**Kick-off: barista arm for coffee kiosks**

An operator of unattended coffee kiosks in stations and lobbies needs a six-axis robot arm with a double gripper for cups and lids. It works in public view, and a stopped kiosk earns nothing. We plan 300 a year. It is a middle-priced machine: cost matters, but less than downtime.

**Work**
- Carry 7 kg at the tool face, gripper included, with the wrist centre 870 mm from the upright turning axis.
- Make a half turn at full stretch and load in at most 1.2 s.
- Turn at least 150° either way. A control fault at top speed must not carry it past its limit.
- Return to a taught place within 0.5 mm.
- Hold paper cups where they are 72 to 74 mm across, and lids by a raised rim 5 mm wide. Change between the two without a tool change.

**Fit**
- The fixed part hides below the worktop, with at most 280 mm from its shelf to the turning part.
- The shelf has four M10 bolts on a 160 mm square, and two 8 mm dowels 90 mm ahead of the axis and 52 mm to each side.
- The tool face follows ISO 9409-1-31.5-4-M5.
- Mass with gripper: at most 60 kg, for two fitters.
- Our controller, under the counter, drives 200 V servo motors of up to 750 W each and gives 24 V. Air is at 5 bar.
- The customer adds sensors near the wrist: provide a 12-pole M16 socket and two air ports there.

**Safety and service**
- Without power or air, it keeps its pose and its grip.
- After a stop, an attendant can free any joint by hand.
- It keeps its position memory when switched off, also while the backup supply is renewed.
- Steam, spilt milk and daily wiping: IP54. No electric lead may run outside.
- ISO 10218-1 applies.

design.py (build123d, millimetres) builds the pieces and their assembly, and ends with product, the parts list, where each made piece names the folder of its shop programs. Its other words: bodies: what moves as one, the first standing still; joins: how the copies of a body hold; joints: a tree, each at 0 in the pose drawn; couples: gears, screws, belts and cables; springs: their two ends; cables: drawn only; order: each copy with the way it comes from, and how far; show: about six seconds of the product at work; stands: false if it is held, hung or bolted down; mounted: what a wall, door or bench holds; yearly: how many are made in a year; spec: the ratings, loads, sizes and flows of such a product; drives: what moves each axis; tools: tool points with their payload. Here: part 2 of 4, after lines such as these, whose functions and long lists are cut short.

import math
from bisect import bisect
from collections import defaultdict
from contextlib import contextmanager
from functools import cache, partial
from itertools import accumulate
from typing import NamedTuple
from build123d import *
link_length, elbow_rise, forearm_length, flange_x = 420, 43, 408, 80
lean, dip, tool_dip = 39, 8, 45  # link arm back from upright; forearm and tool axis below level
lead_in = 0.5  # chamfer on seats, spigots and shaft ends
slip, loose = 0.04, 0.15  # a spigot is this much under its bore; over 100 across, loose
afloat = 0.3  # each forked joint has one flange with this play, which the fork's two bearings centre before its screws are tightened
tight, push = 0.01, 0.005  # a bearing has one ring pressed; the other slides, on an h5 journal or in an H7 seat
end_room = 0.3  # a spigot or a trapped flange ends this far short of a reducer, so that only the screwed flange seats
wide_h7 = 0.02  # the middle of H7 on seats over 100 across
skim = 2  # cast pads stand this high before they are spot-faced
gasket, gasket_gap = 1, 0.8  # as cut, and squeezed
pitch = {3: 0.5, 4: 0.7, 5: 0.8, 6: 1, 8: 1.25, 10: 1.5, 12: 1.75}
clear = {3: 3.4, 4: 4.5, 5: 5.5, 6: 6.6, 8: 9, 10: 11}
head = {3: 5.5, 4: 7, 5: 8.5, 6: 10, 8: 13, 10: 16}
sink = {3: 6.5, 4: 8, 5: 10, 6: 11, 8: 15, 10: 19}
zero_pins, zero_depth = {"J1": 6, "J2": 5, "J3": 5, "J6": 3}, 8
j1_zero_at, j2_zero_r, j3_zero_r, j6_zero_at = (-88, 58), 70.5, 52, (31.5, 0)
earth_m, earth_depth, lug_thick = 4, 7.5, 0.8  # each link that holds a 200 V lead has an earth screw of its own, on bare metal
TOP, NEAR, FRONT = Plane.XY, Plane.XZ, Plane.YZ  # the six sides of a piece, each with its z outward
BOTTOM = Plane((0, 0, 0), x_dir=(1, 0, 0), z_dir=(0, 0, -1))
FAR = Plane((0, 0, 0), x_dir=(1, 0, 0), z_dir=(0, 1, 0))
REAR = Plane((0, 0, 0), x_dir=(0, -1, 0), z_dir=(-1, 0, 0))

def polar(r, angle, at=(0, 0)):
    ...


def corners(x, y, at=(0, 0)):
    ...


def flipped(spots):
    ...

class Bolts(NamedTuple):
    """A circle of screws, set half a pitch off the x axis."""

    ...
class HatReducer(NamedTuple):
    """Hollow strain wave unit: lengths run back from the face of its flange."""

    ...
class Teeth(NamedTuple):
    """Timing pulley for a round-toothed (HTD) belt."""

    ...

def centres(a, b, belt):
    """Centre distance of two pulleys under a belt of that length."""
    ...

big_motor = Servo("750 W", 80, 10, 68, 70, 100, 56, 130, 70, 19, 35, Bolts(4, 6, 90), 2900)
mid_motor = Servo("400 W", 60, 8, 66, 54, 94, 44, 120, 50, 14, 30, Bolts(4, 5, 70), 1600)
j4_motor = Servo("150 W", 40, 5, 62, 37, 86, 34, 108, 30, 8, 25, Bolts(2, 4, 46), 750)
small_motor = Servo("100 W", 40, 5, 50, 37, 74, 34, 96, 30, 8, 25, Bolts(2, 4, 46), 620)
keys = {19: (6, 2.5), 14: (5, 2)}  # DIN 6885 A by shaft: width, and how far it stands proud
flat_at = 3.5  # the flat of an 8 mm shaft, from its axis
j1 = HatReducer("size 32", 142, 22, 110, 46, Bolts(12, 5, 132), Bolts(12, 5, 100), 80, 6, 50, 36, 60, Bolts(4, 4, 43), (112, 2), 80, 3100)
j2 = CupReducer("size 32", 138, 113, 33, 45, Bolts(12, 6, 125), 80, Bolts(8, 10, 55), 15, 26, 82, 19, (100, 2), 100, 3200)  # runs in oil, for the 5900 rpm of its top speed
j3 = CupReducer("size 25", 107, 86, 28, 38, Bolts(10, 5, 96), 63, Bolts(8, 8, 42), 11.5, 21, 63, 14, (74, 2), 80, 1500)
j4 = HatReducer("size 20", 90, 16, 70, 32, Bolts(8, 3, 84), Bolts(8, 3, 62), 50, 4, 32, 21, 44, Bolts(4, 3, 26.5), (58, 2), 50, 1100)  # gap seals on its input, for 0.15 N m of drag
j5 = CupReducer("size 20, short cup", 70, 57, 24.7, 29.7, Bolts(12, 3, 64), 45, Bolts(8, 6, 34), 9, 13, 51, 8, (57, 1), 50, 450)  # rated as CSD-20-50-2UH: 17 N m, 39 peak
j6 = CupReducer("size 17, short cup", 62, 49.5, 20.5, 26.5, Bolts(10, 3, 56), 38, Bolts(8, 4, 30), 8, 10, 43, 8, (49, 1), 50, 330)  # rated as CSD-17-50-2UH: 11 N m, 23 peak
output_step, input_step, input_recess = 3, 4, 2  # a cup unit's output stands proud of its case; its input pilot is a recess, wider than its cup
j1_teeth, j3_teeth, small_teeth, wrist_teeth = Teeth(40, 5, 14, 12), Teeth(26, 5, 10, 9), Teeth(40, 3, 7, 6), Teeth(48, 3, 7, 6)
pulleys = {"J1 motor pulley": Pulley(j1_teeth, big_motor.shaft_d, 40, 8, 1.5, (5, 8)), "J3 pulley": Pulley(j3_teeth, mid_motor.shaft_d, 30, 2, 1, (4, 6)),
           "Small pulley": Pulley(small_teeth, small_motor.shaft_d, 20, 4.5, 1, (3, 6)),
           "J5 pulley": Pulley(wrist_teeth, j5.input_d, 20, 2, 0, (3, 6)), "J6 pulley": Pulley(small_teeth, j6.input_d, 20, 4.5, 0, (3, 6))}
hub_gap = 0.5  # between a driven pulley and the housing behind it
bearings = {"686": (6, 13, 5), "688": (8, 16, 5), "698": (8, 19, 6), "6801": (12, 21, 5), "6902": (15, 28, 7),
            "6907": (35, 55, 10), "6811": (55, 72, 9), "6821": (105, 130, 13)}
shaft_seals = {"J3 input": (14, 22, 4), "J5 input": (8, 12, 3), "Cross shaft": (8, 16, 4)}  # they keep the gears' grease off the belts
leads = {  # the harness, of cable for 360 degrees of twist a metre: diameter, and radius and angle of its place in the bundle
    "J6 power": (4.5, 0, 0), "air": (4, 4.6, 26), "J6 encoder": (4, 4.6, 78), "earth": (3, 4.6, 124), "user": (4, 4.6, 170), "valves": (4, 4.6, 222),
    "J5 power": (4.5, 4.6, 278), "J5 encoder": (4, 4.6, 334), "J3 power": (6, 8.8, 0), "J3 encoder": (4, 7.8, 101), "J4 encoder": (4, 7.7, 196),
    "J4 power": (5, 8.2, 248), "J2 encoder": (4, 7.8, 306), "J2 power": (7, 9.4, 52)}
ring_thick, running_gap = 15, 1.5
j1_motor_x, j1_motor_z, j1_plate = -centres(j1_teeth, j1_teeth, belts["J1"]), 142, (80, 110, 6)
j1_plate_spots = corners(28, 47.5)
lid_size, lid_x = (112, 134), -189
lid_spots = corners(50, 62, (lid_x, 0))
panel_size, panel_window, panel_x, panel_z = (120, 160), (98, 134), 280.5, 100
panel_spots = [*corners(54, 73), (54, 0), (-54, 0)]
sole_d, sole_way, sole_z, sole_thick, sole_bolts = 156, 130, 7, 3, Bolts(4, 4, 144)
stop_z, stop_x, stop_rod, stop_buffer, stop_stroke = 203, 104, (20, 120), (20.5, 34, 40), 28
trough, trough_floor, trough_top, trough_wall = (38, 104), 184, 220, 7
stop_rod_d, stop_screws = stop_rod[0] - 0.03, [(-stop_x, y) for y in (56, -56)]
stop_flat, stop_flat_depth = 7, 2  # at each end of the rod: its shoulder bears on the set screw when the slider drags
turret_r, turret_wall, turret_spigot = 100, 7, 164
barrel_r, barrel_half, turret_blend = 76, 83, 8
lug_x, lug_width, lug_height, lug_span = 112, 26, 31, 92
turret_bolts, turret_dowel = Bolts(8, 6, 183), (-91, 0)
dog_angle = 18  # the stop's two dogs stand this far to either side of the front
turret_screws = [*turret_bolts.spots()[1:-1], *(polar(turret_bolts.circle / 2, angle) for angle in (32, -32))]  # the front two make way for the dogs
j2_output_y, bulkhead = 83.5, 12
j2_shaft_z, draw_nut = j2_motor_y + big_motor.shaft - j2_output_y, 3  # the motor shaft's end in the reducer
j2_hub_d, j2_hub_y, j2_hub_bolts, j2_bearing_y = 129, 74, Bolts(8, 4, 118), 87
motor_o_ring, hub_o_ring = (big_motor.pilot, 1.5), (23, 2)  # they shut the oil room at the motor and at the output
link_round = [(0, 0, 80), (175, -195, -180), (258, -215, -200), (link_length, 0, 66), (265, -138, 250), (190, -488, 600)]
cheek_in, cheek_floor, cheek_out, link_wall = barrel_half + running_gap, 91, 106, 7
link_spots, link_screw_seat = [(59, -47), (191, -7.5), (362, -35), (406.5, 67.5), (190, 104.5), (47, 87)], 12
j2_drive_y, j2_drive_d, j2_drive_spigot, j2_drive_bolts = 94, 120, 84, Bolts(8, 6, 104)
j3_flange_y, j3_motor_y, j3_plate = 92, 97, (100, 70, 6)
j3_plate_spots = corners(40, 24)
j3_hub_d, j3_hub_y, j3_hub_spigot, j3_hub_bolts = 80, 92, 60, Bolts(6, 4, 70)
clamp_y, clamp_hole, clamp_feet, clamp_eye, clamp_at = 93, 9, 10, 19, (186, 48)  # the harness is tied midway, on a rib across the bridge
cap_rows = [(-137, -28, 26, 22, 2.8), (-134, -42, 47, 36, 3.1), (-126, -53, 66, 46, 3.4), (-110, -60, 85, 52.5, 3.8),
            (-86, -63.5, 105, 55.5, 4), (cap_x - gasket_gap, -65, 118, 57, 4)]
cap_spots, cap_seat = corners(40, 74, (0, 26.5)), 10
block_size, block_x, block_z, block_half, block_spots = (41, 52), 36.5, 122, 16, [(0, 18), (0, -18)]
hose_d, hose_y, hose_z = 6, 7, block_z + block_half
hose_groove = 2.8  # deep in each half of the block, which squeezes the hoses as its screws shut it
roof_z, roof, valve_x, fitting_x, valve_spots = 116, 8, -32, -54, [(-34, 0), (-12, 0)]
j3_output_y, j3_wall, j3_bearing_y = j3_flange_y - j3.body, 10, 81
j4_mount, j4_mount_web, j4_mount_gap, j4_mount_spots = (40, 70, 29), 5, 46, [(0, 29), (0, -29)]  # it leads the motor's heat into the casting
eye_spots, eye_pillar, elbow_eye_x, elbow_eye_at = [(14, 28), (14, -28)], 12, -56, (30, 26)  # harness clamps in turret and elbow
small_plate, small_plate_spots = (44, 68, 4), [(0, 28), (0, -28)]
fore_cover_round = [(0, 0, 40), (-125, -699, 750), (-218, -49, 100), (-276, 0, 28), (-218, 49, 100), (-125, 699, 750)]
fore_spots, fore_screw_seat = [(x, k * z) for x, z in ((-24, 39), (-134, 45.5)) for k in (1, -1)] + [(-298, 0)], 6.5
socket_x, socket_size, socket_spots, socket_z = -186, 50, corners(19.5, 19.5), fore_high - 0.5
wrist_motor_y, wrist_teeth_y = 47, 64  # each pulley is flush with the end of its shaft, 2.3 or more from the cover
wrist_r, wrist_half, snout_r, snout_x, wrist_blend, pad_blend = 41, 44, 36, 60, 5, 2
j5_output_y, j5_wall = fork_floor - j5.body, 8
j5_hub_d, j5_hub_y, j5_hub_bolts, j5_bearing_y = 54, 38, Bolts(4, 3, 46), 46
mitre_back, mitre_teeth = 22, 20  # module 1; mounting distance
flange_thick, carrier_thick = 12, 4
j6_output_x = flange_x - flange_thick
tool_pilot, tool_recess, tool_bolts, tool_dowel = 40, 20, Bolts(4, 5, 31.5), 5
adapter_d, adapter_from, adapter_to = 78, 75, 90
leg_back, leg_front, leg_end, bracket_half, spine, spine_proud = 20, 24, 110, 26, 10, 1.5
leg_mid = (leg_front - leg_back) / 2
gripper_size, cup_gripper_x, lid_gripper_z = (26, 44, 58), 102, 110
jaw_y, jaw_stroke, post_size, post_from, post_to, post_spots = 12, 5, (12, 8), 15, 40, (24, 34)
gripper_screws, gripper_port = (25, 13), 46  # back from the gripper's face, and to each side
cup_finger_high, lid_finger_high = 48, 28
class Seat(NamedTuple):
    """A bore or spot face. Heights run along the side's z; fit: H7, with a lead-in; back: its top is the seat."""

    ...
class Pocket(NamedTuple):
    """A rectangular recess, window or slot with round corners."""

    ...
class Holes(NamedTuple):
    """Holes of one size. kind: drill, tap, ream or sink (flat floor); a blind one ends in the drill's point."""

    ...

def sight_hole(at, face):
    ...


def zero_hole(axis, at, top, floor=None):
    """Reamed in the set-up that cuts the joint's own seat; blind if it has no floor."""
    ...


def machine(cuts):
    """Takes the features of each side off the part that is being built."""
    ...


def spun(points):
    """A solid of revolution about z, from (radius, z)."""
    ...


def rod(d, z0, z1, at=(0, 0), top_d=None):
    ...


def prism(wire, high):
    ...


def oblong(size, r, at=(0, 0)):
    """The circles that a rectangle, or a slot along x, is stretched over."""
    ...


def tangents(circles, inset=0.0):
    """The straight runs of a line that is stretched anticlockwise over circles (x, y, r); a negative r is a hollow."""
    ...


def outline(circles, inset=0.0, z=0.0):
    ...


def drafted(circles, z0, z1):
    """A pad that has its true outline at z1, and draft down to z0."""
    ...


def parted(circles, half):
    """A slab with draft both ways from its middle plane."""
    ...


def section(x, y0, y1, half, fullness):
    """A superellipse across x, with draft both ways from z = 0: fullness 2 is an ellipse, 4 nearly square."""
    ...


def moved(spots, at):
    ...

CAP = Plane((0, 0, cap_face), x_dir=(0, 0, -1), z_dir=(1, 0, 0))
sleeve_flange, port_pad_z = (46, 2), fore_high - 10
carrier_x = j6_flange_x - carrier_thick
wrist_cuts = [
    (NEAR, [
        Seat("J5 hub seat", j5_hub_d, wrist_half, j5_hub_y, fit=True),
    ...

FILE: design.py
@cache
def wrist_skin():
    with BuildPart() as skin:
        forms = [NEAR * rod(2 * wrist_r, -wrist_half, wrist_half), FRONT * rod(2 * snout_r + 6, 0, snout_x, top_d=2 * snout_r)]
        add(forms[0] + forms[1])
        fillet(new_edges(*forms, combined=skin.part), wrist_blend)
        add(drafted(oblong((42, 38), 4, (37, 0)), 20, wrist_r))  # pad for the zero gauge
        with BuildPart(mode=Mode.PRIVATE) as pad:  # at the rear
            add(parted(oblong((16, 32), 3, (-36, 0)), 15))
            fillet(pad.edges().filter_by(lambda e: abs(e.center().Z) > 14), pad_blend)
        forms = [skin.part, pad.part]
        add(pad.part)
        fillet(new_edges(*forms, combined=skin.part), pad_blend)
    return skin.part


@cache
def wrist_room():
    with BuildPart() as room:
        add(NEAR * rod(2 * wrist_r - 16, j5_wall - j5_output_y + skim, 26))
        split(bisect_by=FRONT.offset(carrier_x - 12), keep=Keep.BOTTOM)
        add(prism(outline(oblong((40, 70), 5, (18, 0)), z=wrist_r - 13), 10), mode=Mode.SUBTRACT)  # under the grease plugs
    return room.part


@cache
def make_wrist_housing():
    with BuildPart() as part:
        add(wrist_skin())
        add(wrist_room(), mode=Mode.SUBTRACT)
        machine(wrist_cuts)
    return part.part


# ================================================================ Turned pieces
class Turned(NamedTuple):
    """A stepped round piece from z = start: (diameter, up to z) outside and inside. Its corners have lead-ins."""

    start: float
    outside: list
    inside: list = ()

    @property
    def end(self):
        return self.outside[-1][1]

    def line(self, steps, out):
        """(radius, z) along the outside (out = 1) or the inside (-1)."""
        points, z0 = [], self.start
        for k, (d, z1) in enumerate(steps):
            for z, j, way in ((z0, k - 1, 1), (z1, k + 1, -1)):
                inner = 0 <= j < len(steps)
                drop = out * (d - steps[j][0]) / 2 if inner else 9
                groove = inner and 0 < j < len(steps) - 1 and out > 0 and steps[j][0] < min(steps[j - 1][0], steps[j + 1][0])
                c = 0 if drop <= 0 or groove or not d else round(min(lead_in, drop * 0.6, (z1 - z0) / 4), 1)
                points += [(d / 2 - out * c, z), (d / 2, z + way * c)][::way] if c else [(d / 2, z)]
            z0 = z1
        return points

    def lines(self):
        return self.line(self.outside, 1), self.line(self.inside or [(0, self.end)], -1)

    def face(self):
        outer, inner = self.lines()
        return Face(Wire.make_polygon([(r, 0, z) for r, z in outer + inner[::-1]]))


def through(name, bolts, top, floor):
    return Holes(name, "drill", bolts.spots(), clear[bolts.m], top, floor)


def turned_piece(profile, cuts=()):
    with BuildPart() as part:
        revolve(profile.face(), Axis.Z)
        machine(cuts)
    return part.part


ring_spigot, sleeve_collar = 5, 3
j1_sleeve = Turned(-100 - ring_spigot, [(33, -14), (34 - 0.1, 0), (50, sleeve_collar)], [(30, sleeve_collar)])
sleeve_bolts = Bolts(3, 3, 42)
j1_sleeve_cuts = [(TOP, [through("screws", sleeve_bolts, sleeve_collar, 0)])]
j4_sleeve = Turned(-62, [(20, end_room), (sleeve_flange[0], sleeve_flange[1]), (36 + 0.09, 9)], [(17, 9)])  # its flange is shut in behind the reducer
j2_drive_reach = j2_drive_y - j2_output_y
hub_groove = (-j2_drive_reach - 5.5, -j2_drive_reach - 2.7)
j2_drive_hub = Turned(-j2_drive_reach - 8, [(j2.output_bore - slip, hub_groove[0]), (hub_o_ring[0], hub_groove[1]), (j2.output_bore - slip, -j2_drive_reach),
                                            (j2_drive_spigot - afloat, 0), (j2_drive_d, 8)], [(0, 0), (74, 8)])
j2_drive_cuts = [(TOP, [through("output screws", j2.output_bolts, 0, -j2_drive_reach), through("cheek screws", j2_drive_bolts, 8, 0),
                        Holes("oil filler and way to the draw bolt", "tap", [(0, 0)], 12, 0, j2_drive_hub.start)])]
circlip, j2_hub_seat, j5_hub_seat = 1.5, 4.5, 2.7
puller_groove = (6, 4.5)  # wide and deep: a puller's two claws slide down under the bearing and hook behind its inner ring, which then lays the hub's screws bare


def puller_grooves(number, top, floor):
    wide, deep = puller_groove
    return [Pocket("puller groove", (wide, 2 * wide), wide / 2, top, floor, (0, k * (bearings[number][0] / 2 - deep + wide))) for k in (1, -1)]


j2_journal = j2_bearing_y - j2_hub_y
j2_hub_bore, guide_bolts = 88, Bolts(3, 3, 95)
j2_hub = Turned(0, [(j2_hub_d - wide_h7, barrel_half - j2_hub_y), (109, j2_journal), (105 + tight, j2_journal + 13), (101, j2_journal + 13.1 + circlip), (104.8, 30)], [(j2_hub_bore, 30)])
j2_hub_cuts = [(TOP, [through("screws", j2_hub_bolts, j2_hub_seat, 0), Holes("screw heads", "sink", j2_hub_bolts.spots(), sink[4], j2_journal, j2_hub_seat),
                      Holes("cable guide screws", "tap", guide_bolts.spots(), guide_bolts.m, j2_hub.end, j2_hub.end - 7.5, blind=True),
                      *puller_grooves("6821", j2_hub.end, barrel_half - j2_hub_y)])]
j3_shoulder = j3_bearing_y - j3_hub_y
j3_hub = Turned(j3_shoulder - 9, [(55 - tight, j3_shoulder), (j3_hub_spigot - afloat, 0), (j3_hub_d, 6)], [(44, 6)])
j3_hub_cuts = [(TOP, [through("screws", j3_hub_bolts, 6, 0)])]
j5_journal, j5_hub_in = j5_bearing_y - j5_hub_y, mitre_back + 2 - j5_hub_y
j5_hub = Turned(j5_hub_in, [(26, 0), (j5_hub_d - tight, wrist_half - j5_hub_y), (39, j5_journal), (35 + tight, j5_journal + 10), (33, j5_journal + 10.1 + circlip), (34.8, 21)],
                [(19 - tight, j5_hub_in + 6), (shaft_seals["Cross shaft"][1], 15), (19 - tight, 21)])
j5_hub_cuts = [(TOP, [through("screws", j5_hub_bolts, j5_hub_seat, 0), Holes("screw heads", "sink", j5_hub_bolts.spots(), sink[3], j5_journal, j5_hub_seat),
                      *puller_grooves("6907", j5_hub.end, wrist_half - j5_hub_y)])]
input_lid, j5_input_lid, input_bearing_z, input_spigot = 3, 4, -3, input_recess - end_room
# An input cover holds a sliding bearing, a shim and a lip seal. The shim is picked to the stack of lengths, so that the shaft's two bearings hold the wave generator against its thrust both ways.
input_shims, end_float = {"J3": (23, 27.6, 0.55), "J5": (13, 15.6, 0.45)}, 0.05  # bore, outside and mean thickness
input_bearings = {"J3": "6902", "J5": "688"}
journal_end = {axis: input_bearing_z + bearings[number][2] for axis, number in input_bearings.items()}
shim_seat = {axis: round(journal_end[axis] + sizes[2] + end_float, 1) for axis, sizes in input_shims.items()}
j3_input_cover = Turned(input_bearing_z, [(38, -input_spigot), (j3.cup_d + input_step - slip, 0), (j3.flange_d, input_lid), (38, 9)],
                        [(bearings["6902"][1] + tight, shim_seat["J3"]), (shaft_seals["J3 input"][1], 9)])
j3_input_cuts = [(TOP, [through("screws", j3.bolts, input_lid, 0)])]
j5_input_cover = Turned(input_bearing_z, [(24, -input_spigot), (j5.cup_d + input_step - slip, 0), (j5.flange_d, j5_input_lid), (24, 5.5)],
                        [(bearings["688"][1] + tight, shim_seat["J5"]), (shaft_seals["J5 input"][1], 5.5)])
j5_input_cuts = [(TOP, [through("screws", j5.bolts, j5_input_lid, 0)])]
pinion_x = mitre_back + 2
j6_carrier = Turned(pinion_x - carrier_x, [(24, 0), (j6.flange_d - slip, carrier_thick), (j6.cup_d + input_step - slip, carrier_thick + input_spigot), (24, carrier_thick + input_recess)],
                    [(16 - tight, pinion_x - carrier_x + 5), (13, 1), (16 - tight, carrier_thick + input_recess)])
j6_carrier_cuts = [(TOP, [through("screws", j6.bolts, carrier_thick, 0)])]
cap_seat_x, nose_seal, nose_cap_seat = j6_output_x - j6.body, (tool_pilot, 45, 4), 20
nose_cap = Turned(0, [(j6.flange_d - slip, snout_x - cap_seat_x + 0.4), (2 * snout_r - 2, 24.5)], [(j6.body_d + slip, 18.5), (nose_seal[1], 24.5)])
nose_cap_cuts = [(TOP, [through("screws", j6.bolts, nose_cap_seat, 0), Holes("screw heads", "sink", j6.bolts.spots(), 6, nose_cap.end, nose_cap_seat)]),
                 (TOP, [zero_hole("J6", j6_zero_at, nose_cap.end)]), (REAR, [sight_hole((0, 17), snout_r - 1)])]
# Three M4 in the gaps of the tool's pattern hold 44 N m by friction, and two dowels clock the flange. Their heads lie between recess and pilot, and leave both whole.
flange_web, flange_seat, dowel_spot = 4.5, 5, (0, tool_bolts.circle / 2)
flange_screws, flange_pins, flange_pin = [polar(j6.output_bolts.circle / 2, angle) for angle in (0, 180, 270)], [polar(14, angle) for angle in (67.5, 112.5)], (3, 10, 4)
output_turn = 180 / j6.output_bolts.count
tool_flange = Turned(-3, [(j6.output_bore - slip, 0), (tool_pilot - tight, flange_thick)], [(0, flange_web), (tool_recess, flange_thick)])
tool_flange_cuts = [(TOP, [Holes("output screws", "drill", flange_screws, clear[j6.output_bolts.m], flange_seat, 0), Holes("screw heads", "sink", flange_screws, 7.5, flange_thick, flange_seat),
                           Holes("output dowels", "ream", flange_pins, flange_pin[0], flange_thick, 0),
                           Holes("tool screws", "tap", tool_bolts.spots(), tool_bolts.m, flange_thick, 0), Holes("tool dowel", "ream", [dowel_spot], tool_dowel, flange_thick, 0)])]
adapter_thick, adapter_flats = adapter_to - flange_x, [(*polar(32, 22.5 + 45 * k), 5) for k in range(8)]
tool_adapter = Turned(adapter_from - flange_x, [(adapter_d, adapter_thick), (tool_recess - slip, adapter_thick + 3)], [(tool_pilot + tight, 0), (0, adapter_thick + 3)])
tool_adapter_cuts = [(TOP, [through("screws", tool_bolts, adapter_thick, 0), Holes("dowel", "ream", [dowel_spot], tool_dowel, adapter_thick, 0),
                            zero_hole("J6", j6_zero_at, adapter_thick, tool_adapter.start)]),
                     (FRONT, [sight_hole((0, -1.5), adapter_d / 2)])]

# Shafts: z = 0 at the reducer's input face (J3, J5), or at the collar (J6). Keyseats and flats face +x.
SHAFT_SIDE = Plane((0, 0, 0), x_dir=(0, 0, 1), z_dir=(1, 0, 0))
key_length, key_floor, j3_key_z = 12, 4, (-11.2, 16)
j3_clip, j3_clip_z = (13, 17, 1), -18.6  # it keeps the wave generator against the collar
j3_pulley_z, clip_z = j3_input_cover.end + hub_gap, j6_carrier.end - j6_carrier.start
j3_shaft = Turned(-j3.length, [(12 - push, 5 - j3.length), (14 - tight, j3_clip_z - 0.05), (j3_clip[0], j3_clip_z + j3_clip[2] + 0.05), (14 - tight, -4.9), (18, input_bearing_z),
                               (15 + tight, journal_end["J3"]), (14 - tight, j3_pulley_z + pulleys["J3 pulley"].length)])
j3_shaft_cuts = [(SHAFT_SIDE, [Pocket("keyseat", (key_length + 0.2, 4.98), 2.49, 7.5, key_floor, (z, 0)) for z in j3_key_z])]
j5_shaft = Turned(-j5.length, [(6 - push, 5 - j5.length), (8 - push, -4.5), (10, input_bearing_z), (8 + tight, journal_end["J5"]),
                               (8 - push, wrist_teeth_y + wrist_teeth.width - j5_output_y - j5.length)])
cross_shaft = Turned(-14, [(8 - push, -2), (11, 0), (8 - push, wrist_teeth_y + small_teeth.width - pinion_x)])
pinion_shaft = Turned(-14, [(8 - push, -2), (10.5, 0), (8 - push, clip_z), (6, clip_z + 0.75), (8 - push, 33)])
shaft_flats = {"J5": [(-25.5, -5), (7, 16)], "cross": [(-15, -2.5), (35.5, 48)], "pinion": [(-15, -2.5), (21.5, 34)]}


def flatted_shaft(profile, flats):
    with BuildPart() as part:
        revolve(profile.face(), Axis.Z)
        for z0, z1 in flats:
            with Locations((flat_at, 0, z0)):
                Box(2, 10, z1 - z0, align=(Align.MIN, Align.CENTER, Align.MIN), mode=Mode.SUBTRACT)
    return part.part


pulley_pilot = 2


class RingPulley(NamedTuple):
    """Pulley that is screwed to the hollow shaft of a reducer; z = 0 on its flanged side."""

    teeth: Teeth
    flange: float
    unit: HatReducer

    @property
    def length(self):
        return self.flange + self.teeth.width

    def profile(self):
        return Turned(0, [(round(self.teeth.d + self.teeth.pitch + 1), self.flange), (self.teeth.d, self.length)], [(self.unit.shaft_d + slip, pulley_pilot), (self.unit.bore, self.length)])

    def cuts(self):
        return [(TOP, [through("screws", self.unit.shaft_bolts, self.length, pulley_pilot)])]


j1_pulley, j4_pulley = RingPulley(j1_teeth, 4, j1), RingPulley(wrist_teeth, 3.5, j4)


def keyway(bore):
    """Width, and how far it reaches from the axis."""
    return keys[bore][0], bore / 2 + keys[bore][1] + 0.3


def toothed_piece(pulley):
    with BuildPart() as part:
        revolve(pulley.profile().face(), Axis.Z)
        with BuildSketch(Plane.XY.offset(pulley.flange)):
            Circle(pulley.teeth.d)
            add(Face(outline(pulley.teeth.circles())), mode=Mode.SUBTRACT)
        extrude(amount=pulley.teeth.width, mode=Mode.SUBTRACT)
        machine(pulley.cuts())
    return part.part


@cache
def make_j1_cable_sleeve():
    return turned_piece(j1_sleeve, j1_sleeve_cuts)


@cache
def make_j4_cable_sleeve():
    return turned_piece(j4_sleeve)


@cache
def make_j2_drive_hub():
    return turned_piece(j2_drive_hub, j2_drive_cuts)


@cache
def make_j2_support_hub():
    return turned_piece(j2_hub, j2_hub_cuts)


@cache
def make_j3_support_hub():
    return turned_piece(j3_hub, j3_hub_cuts)


@cache
def make_j5_support_hub():
    return turned_piece(j5_hub, j5_hub_cuts)


@cache
def make_j3_input_cover():
    return turned_piece(j3_input_cover, j3_input_cuts)


@cache
def make_j5_input_cover():
    return turned_piece(j5_input_cover, j5_input_cuts)


@cache
def make_j6_bearing_carrier():
    return turned_piece(j6_carrier, j6_carrier_cuts)


@cache
def make_nose_cap():
    return turned_piece(nose_cap, nose_cap_cuts)


@cache
def make_tool_flange():
    return turned_piece(tool_flange, tool_flange_cuts)


@cache
def make_j3_input_shaft():
    return turned_piece(j3_shaft, j3_shaft_cuts)


@cache
def make_j5_input_shaft():
    return flatted_shaft(j5_shaft, shaft_flats["J5"])


@cache
def make_cross_shaft():
    return flatted_shaft(cross_shaft, shaft_flats["cross"])


@cache
def make_pinion_shaft():
    return flatted_shaft(pinion_shaft, shaft_flats["pinion"])


@cache
def make_j1_pulley():
    return toothed_piece(j1_pulley)


@cache
def make_j4_pulley():
    return toothed_piece(j4_pulley)


@cache
def make_tool_adapter():
    with BuildPart() as part:
        revolve(tool_adapter.face(), Axis.Z)
        with BuildSketch(Plane.XY.offset(2)):
            Circle(adapter_d)
            add(Face(outline(adapter_flats)), mode=Mode.SUBTRACT)
        extrude(amount=adapter_thick, mode=Mode.SUBTRACT)
        machine(tool_adapter_cuts)
    return part.part


# ================================================================ Milled pieces
dog_size, dog_x, dog_spots, dog_seat, dog_sunk = (26, 16, 17), 99, [(6, 0), (-6, 0)], 10.5, 5
dog_sides = [Plane((0, 0, 0), x_dir=(*polar(1, angle), 0), z_dir=(0, 0, -1)) for angle in (dog_angle, -dog_angle)]  # the underside, with x through each dog
ring_fixture, ring_fixture_d = [(0, 50), (0, -50)], 7
ring_screw_seat = ring_thick - 7
ring_cuts = [
    (TOP, [Seat("cable sleeve seat", 34, ring_spigot, -ring_thick + j1.boss, fit=True),
           Holes("sleeve screws", "tap", sleeve_bolts.spots(), sleeve_bolts.m, ring_spigot, -2, blind=True),
           Holes("pillars of the cable eye", "tap", eye_spots, 4, ring_spigot, -2, blind=True),
           Holes("dowel", "ream", [turret_dowel], 6, 0, -7, blind=True)]),
    (BOTTOM, [Seat("J1 reducer pilot", j1.boss_d, ring_thick, ring_thick - j1.boss - 0.5, fit=True),
              Holes("screw heads", "sink", turret_screws, sink[6], ring_thick, ring_screw_seat),
              Holes("turret screws", "drill", turret_screws, clear[6], ring_screw_seat, 0),
              Holes("reducer screws", "tap", j1.bolts.spots(), j1.bolts.m, ring_thick, 0.5, blind=True),
              zero_hole("J1", *flipped([j1_zero_at]), ring_thick, 0)]),
    *((side, [Pocket("seat of the stop dog", (dog_size[0] + 8, dog_size[1] + slip), 3.5, ring_thick, ring_thick - dog_sunk, (dog_x + 3.8, 0)),
              Holes("stop dog screws", "tap", moved(dog_spots, (dog_x, 0)), 6, ring_thick - dog_sunk, 0)]) for side in dog_sides)]


def ring_blank():
    with BuildSketch() as blank:
        Circle(turret_r)
        with Locations(*[Rot(0, 0, angle) * Pos(lug_x - 12, 0) for angle in (dog_angle, -dog_angle)]):
            RectangleRounded(22, lug_width - 2, 3)
        with Locations(j1_zero_at):  # ear for the zero pin
            Circle(zero_pins["J1"] + 0.5)
        fillet(blank.vertices().filter_by(lambda v: abs(math.hypot(v.X, v.Y) - turret_r) < 0.01 and abs(v.Y) > 1), 5)
    return blank.sketch


@cache
def make_turret_ring():
    with BuildPart() as part:
        extrude(ring_blank(), -ring_thick)
        revolve(Turned(-1, [(turret_spigot - loose, ring_spigot)]).face(), Axis.Z)
        add(bores(ring_fixture, ring_fixture_d, -ring_thick, ring_spigot), mode=Mode.SUBTRACT)
        machine(ring_cuts)
    return part.part


dog_round = oblong(dog_size[:2], 3.5)
dog_cuts = [(TOP, [Holes("screws", "drill", dog_spots, clear[6], dog_seat, 0), Holes("screw heads", "sink", dog_spots, 10.5, dog_size[2], dog_seat)])]


def milled_piece(circles, high, cuts):
    with BuildPart() as part:
        extrude(Face(outline(circles)), high, dir=(0, 0, 1))
        machine(cuts)
    return part.part


@cache
def make_stop_dog():
    return milled_piece(dog_round, dog_size[2], dog_cuts)


# The slider: x runs along its rod, y up to its tongue; its sole keeps it from turning
slider_half, slider_thick, slider_sole, slider_top, tongue_half, tongue_top = trough[1] / 2 - stop_buffer[2], stop_buffer[1], trough_floor + 0.2 - stop_z, 15, 5, 30
slider_flank = [(slider_half - 1, slider_sole + 1, 1), (slider_half - 1, slider_top - 1, 1), (tongue_half + 5.5, slider_top + 5.5, -5.5), (tongue_half - 1, tongue_top - 1, 1)]
slider_round = slider_flank + [(-x, y, r) for x, y, r in slider_flank[::-1]]
slider_cuts = [(FRONT, [Holes("rod", "drill", [(0, slider_thick / 2)], stop_rod[0] + 0.25, slider_half, -slider_half)])]


@cache
def make_stop_slider():
    return milled_piece(slider_round, slider_thick, slider_cuts)


j4_mount_round = oblong(j4_mount[:2], 8)
j4_mount_cuts = [(TOP, [
    Pocket("way of the pulley", (j4_mount[0] + 20, j4_mount_gap), 8.5, j4_mount[2], j4_mount_web),
    Seat("motor pilot", j4_motor.pilot + 0.1, j4_mount_web, -0.5),
    Holes("motor screws", "tap", j4_motor.spots(), j4_motor.bolts.m, j4_mount_web, 0),
    *[Pocket("slot", (clear[4] + 4, clear[4]), clear[4] / 2, j4_mount[2], 0, spot) for spot in j4_mount_spots]])]


@cache
def make_j4_motor_mount():
    return milled_piece(j4_mount_round, j4_mount[2], j4_mount_cuts)


block_round, block_seat = oblong(block_size, 5), block_half - 5
block_cuts = [(TOP, [Holes("screws", "drill", block_spots, clear[4], block_seat, 0), Holes("screw heads", "sink", block_spots, sink[4], block_half, block_seat)])]


@cache
def make_hose_block():
    with BuildPart() as part:
        extrude(Face(outline(block_round)), block_half, dir=(0, 0, 1))
        with Locations([(0, y, hose_groove - hose_d / 2) for y in (hose_y, -hose_y)]):
            Cylinder(hose_d / 2, block_size[0] + 2, rotation=(0, 90, 0), mode=Mode.SUBTRACT)
        machine(block_cuts)
    return part.part


# The bracket has one leg level and one plumb; the face between them lies on the adapter.
TOOL = Plane((0, 0, 0), x_dir=(0, 1, 0), z_dir=Vector(1, 0, 0).rotate(Axis.Y, tool_dip))
ADAPTER = Plane((0, 0, 0), x_dir=(0, -1, 0), z_dir=-TOOL.z_dir)
bracket_round = [(3 - leg_back, 3 - leg_end, 3), (leg_front - 3, 3 - leg_end, 3), (leg_front + 9, -leg_front - 9, -9), (leg_end - 3, 3 - leg_front, 3),
                 (leg_end - 3, leg_back - 3, 3), (leg_back + math.tan(math.pi / 8), leg_back - 1, 1), (1 - leg_back, -leg_back - math.tan(math.pi / 8), 1)]
spine_in, gusset = leg_back - spine, 54
spine_round = [(-leg_back - 2, -leg_end - 2, 2), (-spine_in - 2, -leg_end - 2, 2), (9 - spine_in, -gusset, -9), (gusset, spine_in - 9, -9),
               (leg_end + 2, spine_in + 2, 2), (leg_end + 2, leg_back + 2, 2), (-leg_back - 2, leg_back + 2, 2)]  # its back stands proud on both sides
bracket_seat, socket_r = 14, 6.5
cup_floor, lid_floor = cup_gripper_x - gripper_size[2], lid_gripper_z - gripper_size[2]

bracket_cuts = [
    (FRONT, [Pocket("cup gripper socket", (gripper_size[1] + 0.2, gripper_size[0] + 0.2), socket_r, leg_end, cup_floor, (0, -leg_mid))]),
    (BOTTOM, [Pocket("lid gripper socket", (gripper_size[0] + 0.2, gripper_size[1] + 0.2), socket_r, leg_end, lid_floor, (leg_mid, 0))]),
    (ADAPTER, [Seat("pilot", tool_recess, 0, -3.5, fit=True), Holes("dowel", "ream", [dowel_spot], tool_dowel, 0, -7, blind=True),
               through("screws", tool_bolts, 0, -bracket_seat)]),
    (TOOL, [Holes("screw heads", "sink", tool_bolts.spots(), sink[5], 56, bracket_seat)]),
    (TOP, [Holes("cup gripper screws", "drill", [(cup_gripper_x - gripper_screws[0], k * gripper_screws[1]) for k in (1, -1)], clear[4], leg_back, 10)]),
    (REAR, [Holes("lid gripper screws", "drill", [(k * gripper_screws[1], gripper_screws[0] - lid_gripper_z) for k in (1, -1)], clear[4], leg_back, 10)]),
    (FAR, [Holes("air ports", "drill", [(cup_gripper_x - gripper_port, leg_mid), (leg_mid, lid_gripper_z - gripper_port)], 6, bracket_half, 21)])]


@cache
def make_gripper_bracket():
    with BuildPart() as part:
        extrude(NEAR * Face(outline(bracket_round)), bracket_half, both=True)
        extrude(NEAR * (Face(outline(bracket_round)) & Face(outline(spine_round))).face(), bracket_half + spine_proud, both=True)
        machine(bracket_cuts)
    return part.part


# Fingers: x runs out from the gripper's face, y is their place beside its axis. The pads lean to the cup's taper, and their tops close from 88 to 70 across:
# they squeeze the cup where it is 72 to 74, and the jaws' stops keep them from crushing it.
# The lid fingers' pads close from 21 to 1: on a lid's raised rim, 5 wide, each jaw is still 2 short of its stop, and the spring's whole force grips.
finger_back, post_face = 22, jaw_y + post_size[1] / 2
pad_size, pad_top, pad_foot = (12, cup_finger_high - 2), 5.5, 10
lid_pad, lid_pad_x = (24, lid_finger_high - 2, 2), 49
cup_finger_round = [(18, 12, 2), (46, 13, 3), (93, 28, -20), (141, 39.5, 3.5), (93, 28, 27), (41, 32, -10), (18, finger_back - 2, 2)]
lid_finger_round = [(18, 9.5, 2), (61, 9.5, 2), (61, 12, 2), (46, finger_back - 4, 4), (18, finger_back - 2, 2)]


def finger_cuts(high):
    return [(NEAR, [Pocket("seat of the jaw", (42, post_size[0] + 0.1), 4.5, 0, -post_face, (post_to - 16, high / 2)),
                    Holes("screws", "drill", [(x, high / 2) for x in post_spots], clear[4], -post_face, -finger_back)])]


pad_sides = [Plane(a + (b - a) * share + Vector(0, 0, cup_finger_high / 2), x_dir=b - a, z_dir=(b - a).cross(Vector(0, 0, 1)))
             for (a, b), share in zip(tangents(cup_finger_round)[1:3], (0.72, 0.33))]
lid_pad_side = Plane((lid_pad_x, lid_finger_round[0][1] - lid_finger_round[0][2], lid_finger_high / 2), x_dir=(1, 0, 0), z_dir=(0, -1, 0))


@cache
def make_cup_finger():
    return milled_piece(cup_finger_round, cup_finger_high, finger_cuts(cup_finger_high))


@cache
def make_lid_finger():
    return milled_piece(lid_finger_round, lid_finger_high, finger_cuts(lid_finger_high))


# ================================================================ Moulded and printed pieces
@cache
def make_finger_pad():
    with BuildPart() as part:
        with BuildSketch():
            RectangleRounded(*pad_size, 2)
        extrude(amount=pad_foot + 1, taper=2)
        split(bisect_by=Plane((0, 0, (pad_top + pad_foot) / 2), z_dir=(0, pad_foot - pad_top, pad_size[1])), keep=Keep.BOTTOM)
    return part.part


# The leads come up through the guide's window at rest, and are tied in its throat, just behind J2. From there the link arm bends the bundle
# either way over a horn, so that it keeps its length and its radius. The guide is drawn with x through the throat.
throat_angle, throat_x, throat, horn_r, horn_wall, horn_high, guide_lid, guide_seat = 75, -10, 21, 45, 3, 17, 4, 2
guide_spots = [polar(guide_bolts.circle / 2, math.degrees(math.atan2(y, x)) - throat_angle) for x, y in guide_bolts.spots()]


@cache
def make_j2_cable_guide():
    with BuildPart() as part:
        Cylinder(52, guide_lid, align=(Align.CENTER, Align.CENTER, Align.MIN))
        with BuildSketch():
            with Locations((throat_x - 27, 0)):
                RectangleRounded(40, 58, 5)
            Circle(j2_hub_bore / 2 - 0.3, mode=Mode.INTERSECT)
            with Locations((throat_x, throat / 2 - 2), (throat_x, 2 - throat / 2)):  # for the tie
                SlotOverall(6, 2)
        extrude(amount=guide_lid, mode=Mode.SUBTRACT)
        with BuildSketch(Plane.XY.offset(guide_lid)):
            for k in (1, -1):
                SlotArc(CenterArc((throat_x, k * horn_r), horn_r - (throat + horn_wall) / 2, -95 * k, 100 * k, mode=Mode.PRIVATE), horn_wall)
        extrude(amount=horn_high)
        Cylinder(big_motor.encoder_d / 2 + 1.5, guide_lid - guide_seat, align=(Align.CENTER, Align.CENTER, Align.MIN), mode=Mode.SUBTRACT)
        machine([(TOP, [Holes("screws", "drill", guide_spots, clear[guide_bolts.m], guide_seat, 0), Holes("screw heads", "sink", guide_spots, 6.2, guide_lid, guide_seat)])])
    return part.part


# ================================================================ Sheet pieces
def plate_sketch(size, r, holes=(), slots=(), windows=()):
    """holes, slots: (diameter, spots); a slot gives 2 each way along x."""
    with BuildSketch() as sketch:
        RectangleRounded(*size, r) if r else Circle(size / 2)
        for d, spots in holes:
            with Locations(*spots):
                Circle(d / 2, mode=Mode.SUBTRACT)
        for d, spots in slots:
            with Locations(*spots):
                SlotOverall(d + 4, d, mode=Mode.SUBTRACT)
        for circles in windows:
            add(Face(outline(circles)), mode=Mode.SUBTRACT)
    return sketch.sketch


def sheet_piece(sketch, thick, holes=()):
    with BuildPart() as part:
        extrude(sketch, thick, dir=(0, 0, 1))
        machine([(TOP, holes)])
    return part.part


def motor_plate(motor, size, r, m, spots):
    """The flat, its thickness and its drilled holes."""
    return (plate_sketch(size[:2], r, [(motor.pilot + 0.3, [(0, 0)])], [(clear[m], spots)]), size[2],
            [Holes("motor screws", "tap", motor.spots(), motor.bolts.m, size[2], 0)])


lid_thick, panel_thick, socket_thick = 3, 4, 1.5
lid_foam, lid_spacer = 1.5, (4, 8, 1)  # the lid is screwed down on four spacers, which leave its foam squeezed by a third
sole_clamp_at = (0, -44)
sole_clamp_spots = moved([(-clamp_hole, clamp_feet), (-clamp_hole, -clamp_feet)], sole_clamp_at)
plug_at, plug_cutout, plug_depth = (27, 0), (35, 86), 24  # size 16B bulkhead housing, upright
plug_bolts = corners(16, 51.5, plug_at)
inlet_at, earth_at, release_at, board_at, cell_spots = (-17, -20), (-2, -20), (-37, -20), (-21, 30), [(-35, -48), (-8, -48)]
board_size, board_thick, board_spots, board_lift, cell_size, cell_floor = (48, 64), 1.6, corners(20, 28), 8, (14.5, 50.5), -34
board_plugs = {"J1": (9, 26), "J2": (-13, 26), "J3": (-13, -7), "BT1": (-12, -26), "BT2": (0, -26), "J4": (11, -16)}  # pin 1 of each header
bent_thick, bent_r, clamp_size, clamp_corner, grommet = 1.5, 1.5, (16, 36, 37), 12, (24, 28, 32)


def eye_sketch():
    with BuildSketch() as sketch:
        add(Face(outline([(0, 0, grommet[1] / 2 + 4), *((*spot, 4.5) for spot in eye_spots[::-1])])))
        Circle(grommet[1] / 2, mode=Mode.SUBTRACT)
        with Locations(*eye_spots):
            Circle(clear[4] / 2, mode=Mode.SUBTRACT)
    return sketch.sketch


def gasket_sketch(edge, width, spots, m):
    """edge(inset) gives the outline of the cover."""
    with BuildSketch() as sketch:
        add(Face(edge(0.3)))
        opening = Face(edge(width + 1.5)) - [Pos(*spot) * Face(Wire.make_circle(clear[m] / 2 + 4.7)) for spot in spots]
        add(Face(opening.faces().sort_by(SortBy.AREA)[-1].outer_wire().offset_2d(1.5)), mode=Mode.SUBTRACT)
        with Locations(*spots):
            Circle(clear[m] / 2, mode=Mode.SUBTRACT)
    return sketch.sketch


def lid_gasket_sketch():
    """A frame that runs inside the four spacers, which locate it."""
    spots, r = moved(lid_spots, (-lid_x, 0)), lid_spacer[1] / 2
    with BuildSketch() as sketch:
        Rectangle(*lid_size)
        RectangleRounded(lid_size[0] - 16, lid_size[1] - 16, 14, mode=Mode.SUBTRACT)
        with Locations(*[(x + math.copysign(r, x), y + math.copysign(r, y)) for x, y in spots]):
            RectangleRounded(4 * r, 4 * r, r, mode=Mode.SUBTRACT)
    return sketch.sketch


def cap_edge(inset):
    along, bottom, top, half, fullness = cap_rows[-1]
    return CAP * section(along, bottom + inset, top - inset, half - inset, fullness)


flats = {  # the flat, its thickness, and what is drilled after cutting
    "J1 motor plate": lambda: motor_plate(big_motor, j1_plate, 9, 6, j1_plate_spots),
    "J3 motor plate": lambda: motor_plate(mid_motor, j3_plate, 6, 5, j3_plate_spots),
    "Small motor plate": lambda: motor_plate(small_motor, small_plate, 6, 4, small_plate_spots),
    "Sole plate": lambda: (plate_sketch(sole_d - 1, 0, [(clear[4], sole_bolts.spots())]), sole_thick,
                           [Holes("bracket screws", "tap", sole_clamp_spots, 3, sole_thick, 0)]),
    "Motor lid": lambda: (plate_sketch(lid_size, 6, [(clear[4], moved(lid_spots, (-lid_x, 0)))]), lid_thick, []),
    "Connector plate": lambda: (plate_sketch(panel_size, 10, [(clear[4], panel_spots), (12.2, [release_at, inlet_at]), (20.2, cell_spots)], windows=[oblong(plug_cutout, 3, plug_at)]), panel_thick, [
        Holes("connector screws and earth", "tap", [*plug_bolts, earth_at], 4, panel_thick, 0),
        Holes("board pillars", "tap", moved(board_spots, board_at), 3, panel_thick, 0)]),
    "Cable eye": lambda: (eye_sketch(), bent_thick, []),
    "Socket plate": lambda: (plate_sketch((socket_size, socket_size), 4, [(clear[3], socket_spots), (16.2, [(0, 0)])]), socket_thick, []),
    "Socket gasket": lambda: (plate_sketch((socket_size + 3, socket_size + 3), 5, [(clear[3], socket_spots), (34, [(0, 0)])]), gasket, []),
    "Lid gasket": lambda: (lid_gasket_sketch(), lid_foam, []),
    "Sole gasket": lambda: (plate_sketch(sole_d - 1, 0, [(clear[4], sole_bolts.spots()), (sole_way, [(0, 0)])]), gasket, []),
    "Panel gasket": lambda: (gasket_sketch(partial(outline, oblong(panel_size, 10)), 9, panel_spots, 4), gasket, []),
    "Link gasket": lambda: (gasket_sketch(partial(outline, link_round), 6, link_spots, 4), gasket, []),
    "Forearm gasket": lambda: (gasket_sketch(partial(outline, fore_cover_round), 4.5, fore_spots, 3), gasket, []),
    "Cap gasket": lambda: (gasket_sketch(cap_edge, 6, cap_spots, 4), gasket, []),
    "Lid pad": lambda: (plate_sketch(lid_pad[:2], 2), lid_pad[2], []),
}


@cache
def make_j1_motor_plate():
    return sheet_piece(*flats["J1 motor plate"]())


@cache
def make_j3_motor_plate():
    return sheet_piece(*flats["J3 motor plate"]())


@cache
def make_small_motor_plate():
    return sheet_piece(*flats["Small motor plate"]())


@cache
def make_sole_plate():
    return sheet_piece(*flats["Sole plate"]())


@cache
def make_motor_lid():
    return sheet_piece(*flats["Motor lid"]())


@cache
def make_connector_plate():
    return sheet_piece(*flats["Connector plate"]())


@cache
def make_socket_plate():
    return sheet_piece(*flats["Socket plate"]())


@cache
def make_socket_gasket():
    return sheet_piece(*flats["Socket gasket"]())


@cache
def make_lid_gasket():
    return sheet_piece(*flats["Lid gasket"]())


@cache
def make_sole_gasket():
    return sheet_piece(*flats["Sole gasket"]())


@cache
def make_panel_gasket():
    return sheet_piece(*flats["Panel gasket"]())


@cache
def make_link_gasket():
    return sheet_piece(*flats["Link gasket"]())


@cache
def make_forearm_gasket():
    return sheet_piece(*flats["Forearm gasket"]())


@cache
def make_cap_gasket():
    return sheet_piece(*flats["Cap gasket"]())


@cache
def make_lid_pad():
    return sheet_piece(*flats["Lid pad"]())


@cache
def make_cable_eye():
    return sheet_piece(*flats["Cable eye"]())


@cache
def make_cable_bracket():
    foot_x, wide, high = clamp_size
    with BuildPart() as part:
        with BuildSketch(NEAR) as angle:
            Polygon((0, 0), (foot_x, 0), (foot_x, bent_thick), (bent_thick, bent_thick), (bent_thick, high), (0, high), align=None)
            fillet(angle.vertices().sort_by_distance((0, 0))[0], bent_r + bent_thick)
            fillet(angle.vertices().sort_by_distance((bent_thick, bent_thick))[0], bent_r)
        extrude(amount=wide / 2, both=True)
        fillet(part.edges().filter_by(Axis.X).group_by(Axis.Z)[-1], clamp_corner)
        machine([(FRONT, [Holes("eye", "drill", [(0, clamp_eye)], grommet[1], 3, -1)]),
                 (TOP, [Holes("screws", "drill", [(clamp_hole, clamp_feet), (clamp_hole, -clamp_feet)], clear[3], 3, -1)])])
    return part.part


@cache
def make_backup_board():
    return sheet_piece(plate_sketch(board_size, 2, [(3.2, board_spots)]), board_thick)


# ================================================================ Bought parts
def revolved(*outlines, less=()):
    with BuildPart() as part:
        add([spun(points) for points in outlines])
        if less:
            add(list(less), mode=Mode.SUBTRACT)
    return part.part


def tube(bore, d, z0, z1):
    return [(bore / 2, z0), (d / 2, z0), (d / 2, z1), (bore / 2, z1)]


def hexagon(across, z0, z1):
    return prism(Wire.make_polygon([(*polar(across / math.sqrt(3), 60 * k), z0) for k in range(6)]), z1 - z0)


def slab(size, r, z0, z1, at=(0, 0)):
    return prism(outline(oblong(size, r, at), z=z0), z1 - z0)


def bores(spots, d, z0, z1):
    return [rod(d, z0, z1, spot) for spot in spots]


def tapped(spots, m, z0, z1, side=TOP, male=False, fine=0):
    return [{"male": male, "d": m, "pitch": fine or pitch[m], "from": list(side.from_local_coords((*spot, z0))), "to": list(side.from_local_coords((*spot, z1)))} for spot in spots]


@cache
def screw(standard, m, length):
    key, tip = {3: 2.5, 4: 3, 5: 4, 6: 5, 8: 6, 10: 8, 12: 6}[m], [(0, -length), (0.39 * m, -length), (m / 2, 0.12 * m - length), (m / 2, 0)]
    if standard == "ISO4026":
        return revolved([*tip, (0, 0)], less=[hexagon(m / 2, -0.6 * m, 0)])
    if standard == "ISO7380":
        r, high = {3: 2.85, 4: 3.8, 5: 4.75, 6: 5.25}[m], 0.55 * m
        return revolved([*tip, (r, 0), (r, 0.15 * high), (0.85 * r, 0.55 * high), (0.45 * r, high), (0, high)], less=[hexagon(0.6 * m, 0.3 * high, high)])
    r = head[m] / 2
    return revolved([*tip, (r, 0), (r, 0.9 * m), (r - 0.1 * m, m), (0, m)], less=[hexagon(key, 0.45 * m, m)])


washers = {4: (4.3, 9, 0.8), 5: (5.3, 10, 1), 6: (6.4, 12, 1.6), 8: (8.4, 15, 1.6)}


def ring(bore, d, thick):
    return revolved(tube(bore, d, 0, thick))


def pin(d, length):
    return revolved([(0, 0), (0.4 * d, 0), (d / 2, 0.5), (d / 2, length - 0.5), (0.4 * d, length), (0, length)])


def flatted_rod():
    length = stop_rod[1]
    with BuildPart() as part:
        add(pin(stop_rod_d, length))
        with Locations([(0, stop_rod_d / 2, z) for z in (0, length)]):
            Box(stop_rod_d, 2 * stop_flat_depth, 2 * stop_flat, mode=Mode.SUBTRACT)
    return part.part


def bearing_ring(number, outer):
    bore, d, wide = bearings[number]
    split_d = bore + 0.32 * (d - bore)
    track_d = split_d - 0.12 * (d - bore)
    if outer:
        return revolved(tube(split_d + 0.1, d, 0, wide), tube(track_d + 0.1, d, 0.3 * wide, 0.7 * wide))
    return revolved(tube(bore, split_d, 0, wide), less=[spun(tube(track_d, d, 0.3 * wide - 0.02, 0.7 * wide + 0.02))])


def lip_seal(bore, d, wide):
    """Its open side, toward the grease, lies on z = 0."""
    r, rim = bore / 2, d / 2
    case = min(0.8, (rim - r) / 4)
    return revolved([(rim, 0), (rim, wide), (r + 0.6, wide), (r, 0.4 * wide), (r + 0.8, 0.2 * wide), (r + 1.2, wide - 1), (rim - case, wide - 1), (rim - case, 0)])


def o_ring(bore, cord):
    with BuildPart() as part:
        Torus((bore + cord) / 2, cord / 2)
    return part.part


def drive_bore(d, z0, z1):
    """The bore of a hub: keyed, or with the flat of an 8 mm shaft."""
    if d in keys:
        return rod(d, z0, z1) + Solid.make_box(keyway(d)[1], keyway(d)[0], z1 - z0, Plane((0, -keyway(d)[0] / 2, z0)))
    return rod(d, z0, z1) - Solid.make_box(2, d, z1 - z0, Plane((flat_at, -d / 2, z0)))


def socket_places(motor):
    """Power and brake, then encoder: the middle of each keyed socket, on the motor's +x side."""
    return [(motor.brake_d / 2 + 4, 0, -motor.stator_end - z) for z in (6, 16)]


@cache
def motor_part(motor, which):
    room, spots = 0.55 * motor.frame, Bolts(4, 0, motor.bolts.circle).spots()
    with BuildPart() as part:
        if which == "stator":
            add(slab((motor.frame, motor.frame), 1, -motor.stator_end, 0) & rod(1.31 * motor.frame, -motor.stator_end, 0))
            add(rod(motor.pilot, 0, 3 if motor.shaft_d in keys else 2.5))
            add([*bores(spots, head[motor.bolts.m] + 2, -motor.stator_end, -motor.flange), *bores(motor.spots(), clear[motor.bolts.m], -motor.flange, 0),
                 rod(motor.shaft_d + 0.1, -motor.stator_end, 3), rod(room, 6 - motor.stator_end, -motor.flange)], mode=Mode.SUBTRACT)
        elif which == "rotor":
            add([rod(motor.shaft_d, 8 - motor.length, motor.shaft), rod(room - 1, 6.05 - motor.stator_end, -motor.flange - 0.05)])
            if motor.shaft_d in keys:
                wide, proud = keys[motor.shaft_d]
                add(SHAFT_SIDE * slab((motor.shaft - 8, wide), wide / 2, 3, motor.shaft_d / 2 + proud, (motor.shaft / 2 + 3, 0)))
                add(rod(5, motor.shaft - 10, motor.shaft), mode=Mode.SUBTRACT)
            else:
                add(Solid.make_box(2, 8, motor.shaft, Plane((flat_at, -4, 6))), mode=Mode.SUBTRACT)
        elif which == "brake":
            add(spun(tube(motor.shaft_d + 1, motor.brake_d, -motor.brake_end, -motor.stator_end)))
            with Locations(*[(x - 1, y, z) for x, y, z in socket_places(motor)]):
                Box(10, 12, 8)
        else:
            r = motor.encoder_d / 2
            add(spun([(0, -motor.length), (r - 2, -motor.length), (r, 2 - motor.length), (r, -motor.brake_end), (motor.shaft_d / 2 + 0.5, -motor.brake_end),
                      (motor.shaft_d / 2 + 0.5, 7 - motor.length), (0, 7 - motor.length)]))
    return part.part


def rollers(r, z, size):
    return [(r - size, z), (r, z - size), (r + size, z), (r, z + size)]


@cache
def cup_part(unit, which):
    end, cup, out, size = -unit.length, unit.cup_d / 2, unit.output_d / 2, unit.flange_d / 45
    back, race_z, (o_bore, cord) = -unit.output_depth - 1.5, -output_step - 1.5 * size, unit.o_ring
    wave, bore = (end + 5, end + 5 + 0.33 * unit.length), (unit.output_bore - tight) / 2
    if which == "circular spline":
        return revolved([(out + 0.05, -output_step), (unit.body_d / 2, -output_step), (unit.body_d / 2, -unit.body), (unit.flange_d / 2, -unit.body), (unit.flange_d / 2, end),
                         (cup + input_step / 2, end), (cup + input_step / 2, end + input_recess), (cup + 0.05, end + input_recess), (cup + 0.05, wave[1]), (cup + 0.5, wave[1]), (cup + 0.5, back + 1.5), (out + 0.05, back + 1.5)],
                        less=[spun(rollers(out, race_z, size)), spun(tube(o_bore - 0.2, o_bore + 2.5 * cord, end, end + 0.8 * cord)), *bores(unit.bolts.spots(), clear[unit.bolts.m], end, -unit.body)])
    if which == "flexspline":
        pins = [Rot(0, 0, -output_turn) * hole for hole in bores(flange_pins, flange_pin[0], -flange_pin[2] - 1, 0) if unit is j6]
        return revolved([(bore, 0), (out, 0), (out, back + 1), (cup, back + 1), (cup, end + 4), (cup - 0.8, end + 4), (cup - 0.8, back), (bore, back)],
                        less=[spun(rollers(out, race_z, size + 0.05)), *bores(unit.output_bolts.spots(), unit.output_bolts.m, -unit.output_depth, 0), *pins])
    if which == "crossed rollers":
        return revolved(rollers(out, race_z, size))
    rim, hub = 0.7 * cup, unit.input_d * 0.9
    bore_end, hub_end = (j2_shaft_z, j2_shaft_z + draw_nut) if unit is j2 else (wave[1], wave[1])
    return revolved([(0, wave[0]), (cup - 0.85, wave[0]), (cup - 0.85, wave[1]), (rim, wave[1]), (rim, wave[0] + 4), (hub, wave[0] + 4), (hub, hub_end), (0, hub_end)],
                    less=[drive_bore(unit.input_d, wave[0], bore_end), rod(clear[5], wave[0], hub_end)])


@cache
def hat_part(unit, which):
    shaft, ring_r, cup, size = unit.shaft_d / 2 + 0.05, unit.ring_d / 2, 0.36 * unit.ring_d, unit.flange_d / 40
    end, race_z, boss, (o_bore, cord) = -unit.length, -unit.flange / 2 - 2, unit.boss_d / 2, unit.o_ring
    wave = (end + 5, end + 5 + 0.28 * unit.length)
    if which == "flexspline":
        return revolved([(shaft, unit.boss), (boss, unit.boss), (boss, 0), (unit.flange_d / 2, 0), (unit.flange_d / 2, -unit.flange), (ring_r + 0.05, -unit.flange), (ring_r + 0.05, -4),
                         (cup, -4), (cup, end + 4), (cup - 0.8, end + 4), (cup - 0.8, -4), (shaft, -4)],
                        less=[spun(rollers(ring_r, race_z, size)), spun(tube(o_bore - 0.2, o_bore + 2.5 * cord, -0.8 * cord, 0)), *bores(unit.bolts.spots(), clear[unit.bolts.m], -unit.flange, 0)])
    if which == "circular spline":
        return revolved([(shaft, end + 3), (shaft, end - unit.boss), (boss, end - unit.boss), (boss, end), (ring_r, end), (ring_r, -4.5), (cup + 2, -4.5), (cup + 2, wave[1]),
                         (cup + 0.05, wave[1]), (cup + 0.05, end + 3)],
                        less=[spun(rollers(ring_r, race_z, size + 0.05)), *bores(unit.ring_bolts.spots(), unit.ring_bolts.m, end, end + 12)])
    if which == "crossed rollers":
        return revolved(rollers(ring_r, race_z, size))
    return revolved(tube(unit.bore, unit.shaft_d, -unit.shaft_end, unit.boss - 1), tube(unit.bore, 2 * cup - 1.7, *wave), tube(unit.bore, unit.shaft_d + 4, -7, -4.05),
                    tube(unit.bore, unit.shaft_d + 4, end + 3.05, end + 5), less=bores(unit.shaft_bolts.spots(), unit.shaft_bolts.m, -unit.shaft_end, 10 - unit.shaft_end))


@cache
def stock_pulley(kind):
    teeth, bore, hub_d, hub, flange, (m, _) = sizes = pulleys[kind]
    with BuildPart() as part:
        add([rod(hub_d, 0, hub), prism(outline(teeth.circles(), z=sizes.teeth_from), teeth.width)])
        if flange:
            add([rod(round(teeth.d + teeth.pitch + 1), z, z + flange) for z in (hub, sizes.length - flange)])
        add([(drive_bore if bore in keys else rod)(bore, 0, sizes.length), SHAFT_SIDE * rod(m, 0, sizes.screw_at[1] + 1, (sizes.screw_at[0], 0))], mode=Mode.SUBTRACT)
    return part.part


def belt(a, b, length):
    """The back of a toothed belt, round pulleys at the origin and along x."""
    circles = [(0, 0, a.d / 2), (centres(a, b, length), 0, b.d / 2)]
    with BuildPart() as part:
        extrude(Face(outline(circles, -0.35 * a.pitch), [outline(circles)]), a.belt, dir=(0, 0, 1))
    return part.part


def mitre_gear():
    """Module 1, with its apex at the origin and its back at z = mitre_back; the face is 4 wide."""
    r, lean45 = mitre_teeth / 2, math.sqrt(0.5)

    def tooth(size):
        flank = [(-1.35, 0.86), (-0.5, 0.82), (0, 0.7), (0.5, 0.52), (0.95, 0.29)]
        return Wire.make_polygon([Vector(r + h * lean45, k * w, r - h * lean45) * size for k in (1, -1) for h, w in flank[::k]])
    toe, root = 1 - 4 * lean45 / r, (r - 1.25 * lean45, r + 1.25 * lean45)
    with BuildPart() as part:
        add(spun([(0, toe * root[1] + 0.7), (toe * root[0] - 0.7, toe * root[1] + 0.7), (toe * root[0], toe * root[1]), root, (8, root[1] + root[0] - 8), (8, mitre_back), (0, mitre_back)]))
        with PolarLocations(0, mitre_teeth):
            add(Solid.make_loft([tooth(toe + 0.01), tooth(0.99)], True))
        add([rod(8, 0, mitre_back), SHAFT_SIDE * rod(3, 0, 9, (mitre_back - 5, 0))], mode=Mode.SUBTRACT)
    return part.part


def pillar(m, across, length, stud):
    with BuildPart() as part:
        add([hexagon(across, 0, length), rod(m, -stud, 0)])
        add(rod(m, max(length - 10, 1), length), mode=Mode.SUBTRACT)
    return part.part


def pillar_threads(m, length, stud):
    return tapped([(0, 0)], m, 0, -stud, male=True) + tapped([(0, 0)], m, length, max(length - 10, 1))


fittings = {"Valve fitting": (14, hose_z - roof_z), "Gripper fitting": (10, 10)}


def push_in_elbow(stem, high):
    """M5 stem down from z = 0; the hose leaves along x at that height."""
    with BuildPart() as part:
        add([rod(5, -stem, 0), hexagon(9, 0, 4), rod(9, 4, high + 5), FRONT * rod(10, -3, 12, (0, high))])
        add(FRONT * rod(hose_d, 5, 12, (0, high)), mode=Mode.SUBTRACT)
    return part.part


def bulkhead_union():
    """M12 through the plate: 6 mm hose outside, 4 mm inside."""
    with BuildPart() as part:
        add([rod(10, -18, -10), rod(12, -10, 0), hexagon(14, 0, 4), rod(11, 4, 12)])
        add([rod(hose_d, 2, 12), rod(4, -18, 2)], mode=Mode.SUBTRACT)
    return part.part


def air_port():
    """M8 stem with an M5 socket in it, and a barb for 4 mm hose."""
    return revolved([(1, -15), (1.5, -15), (1.5, -9), (4, -9), (4, 0), (5.3, 0), (5.3, 1), (2.5, 1), (2.5, -7), (1, -7)])


def breather():
    with BuildPart() as part:
        add([rod(6, -8, 0), hexagon(10, 0, 2), rod(8, 2, 3.3)])
        add(rod(3, -8, 2), mode=Mode.SUBTRACT)
    return part.part


def blanking_plug(hole, rim):
    r = hole / 2
    return revolved([(0, cheek_in - cheek_floor), (r - 0.2, cheek_in - cheek_floor), (r + 0.2, -4), (r + 0.2, 0), (rim / 2, 0), (rim / 2, 1.5), (0, 1.5)])


def groove_plug(number, floor, journal):
    """As it lies, squeezed between the groove and the bearing."""
    bore, _, wide = bearings[number]
    with BuildPart() as part:
        add(puller_grooves(number, journal + wide, floor)[0].solids())
        add(rod(bore, floor, journal + wide), mode=Mode.INTERSECT)
    return part.part


def earth_terminal():
    with BuildPart() as part:
        add([rod(8, 0, lug_thick), slab((8, 3), 0.5, 0, lug_thick, (4, 0)), FRONT * rod(4, 6, 12, (0, 2.1))])
        add([rod(4.3, 0, lug_thick), FRONT * rod(leads["earth"][0], 9, 12, (0, 2.1))], mode=Mode.SUBTRACT)
    return part.part


valve_size = (56, 36, 24)
valve_holes = moved(valve_spots, (-valve_x, 0))
valve_ports = [(fitting_x - valve_x, k * hose_y) for k in (1, -1)]


def valve_block():
    with BuildPart() as part:
        add(slab(valve_size[:2], 2, -valve_size[2], 0))
        with Locations(*[(0, y, -valve_size[2]) for y in (-9, 0, 9)]):
            Box(60, 1, 20, mode=Mode.SUBTRACT)
        add([*bores(valve_holes, 4, -9, 0), *bores(valve_ports, 5, -7, 0)], mode=Mode.SUBTRACT)
    return part.part


gripper_holes = [(-gripper_screws[0], k * gripper_screws[1]) for k in (1, -1)]
rail_size, rail_high, tongue, pinion_r = (28, 50), 8.5, 8, 3


def jaw_way(play, y0, y1):
    """The T of the jaw's guide."""
    return [Solid.make_box(w + 2 * play, y1 - y0, z1 - z0, Plane((-w / 2 - play, y0, z0))) for w, z0, z1 in ((12, 2 - play, 5 + play), (6, 5, rail_high + 0.1))]


def gripper_body(bare_rail=False):
    with BuildPart() as part:
        add(slab(gripper_size[:2], socket_r, -gripper_size[2], 0))
        add(slab(rail_size, 1, 0.5, rail_high) if bare_rail else slab((22, gripper_size[1] - 0.4), 5, 0.5, rail_high))
        add(slab((22, gripper_size[1] - 0.4), 5, 0, 0.5))
        if bare_rail:  # the heads of the stop screws at its ends
            stop = rod(4, rail_size[1] / 2, rail_size[1] / 2 + 1, top_d=3) - hexagon(1.3, rail_size[1] / 2, rail_size[1])
            add([Pos(x, 0, 4.5) * (side * stop) for side in (NEAR, FAR) for x in (5, -5)])
        for y in (jaw_y, -jaw_y):
            add(jaw_way(0.05, y - jaw_stroke - tongue / 2, y + jaw_stroke + tongue / 2), mode=Mode.SUBTRACT)
        add([slab((12.1, 2 * (jaw_y + jaw_stroke + 3)), 0.5, -1.1, 1.95), rod(3.05, -6, 0)], mode=Mode.SUBTRACT)  # way of the racks, and the pinion's bush
        add([*(SHAFT_SIDE * hole for hole in bores(gripper_holes, 4, -14, 14)), FAR * rod(5, 14, 23, (0, gripper_port))], mode=Mode.SUBTRACT)
    return part.part


def gripper_jaw():
    with BuildPart() as part:
        add([*jaw_way(0, jaw_y - tongue / 2, jaw_y + tongue / 2), slab((24, 13), 1, rail_high + 0.05, post_from, (0, jaw_y)), slab(post_size, 0.5, post_from, post_to, (0, jaw_y))])
        add([slab((2.8, 20), 0.5, -1, 1.8, (pinion_r + 1.5, jaw_y - 8)), slab((2.8, 5), 0.5, 1, 3, (pinion_r + 1.5, jaw_y - 0.5))])  # its rack
        add([FAR * rod(4, 0, 20, (0, -z)) for z in post_spots], mode=Mode.SUBTRACT)
    return part.part


def gripper_pinion():
    return revolved(tube(0, 2 * pinion_r, -1.05, 1.9), tube(0, 3, -5.9, 0))
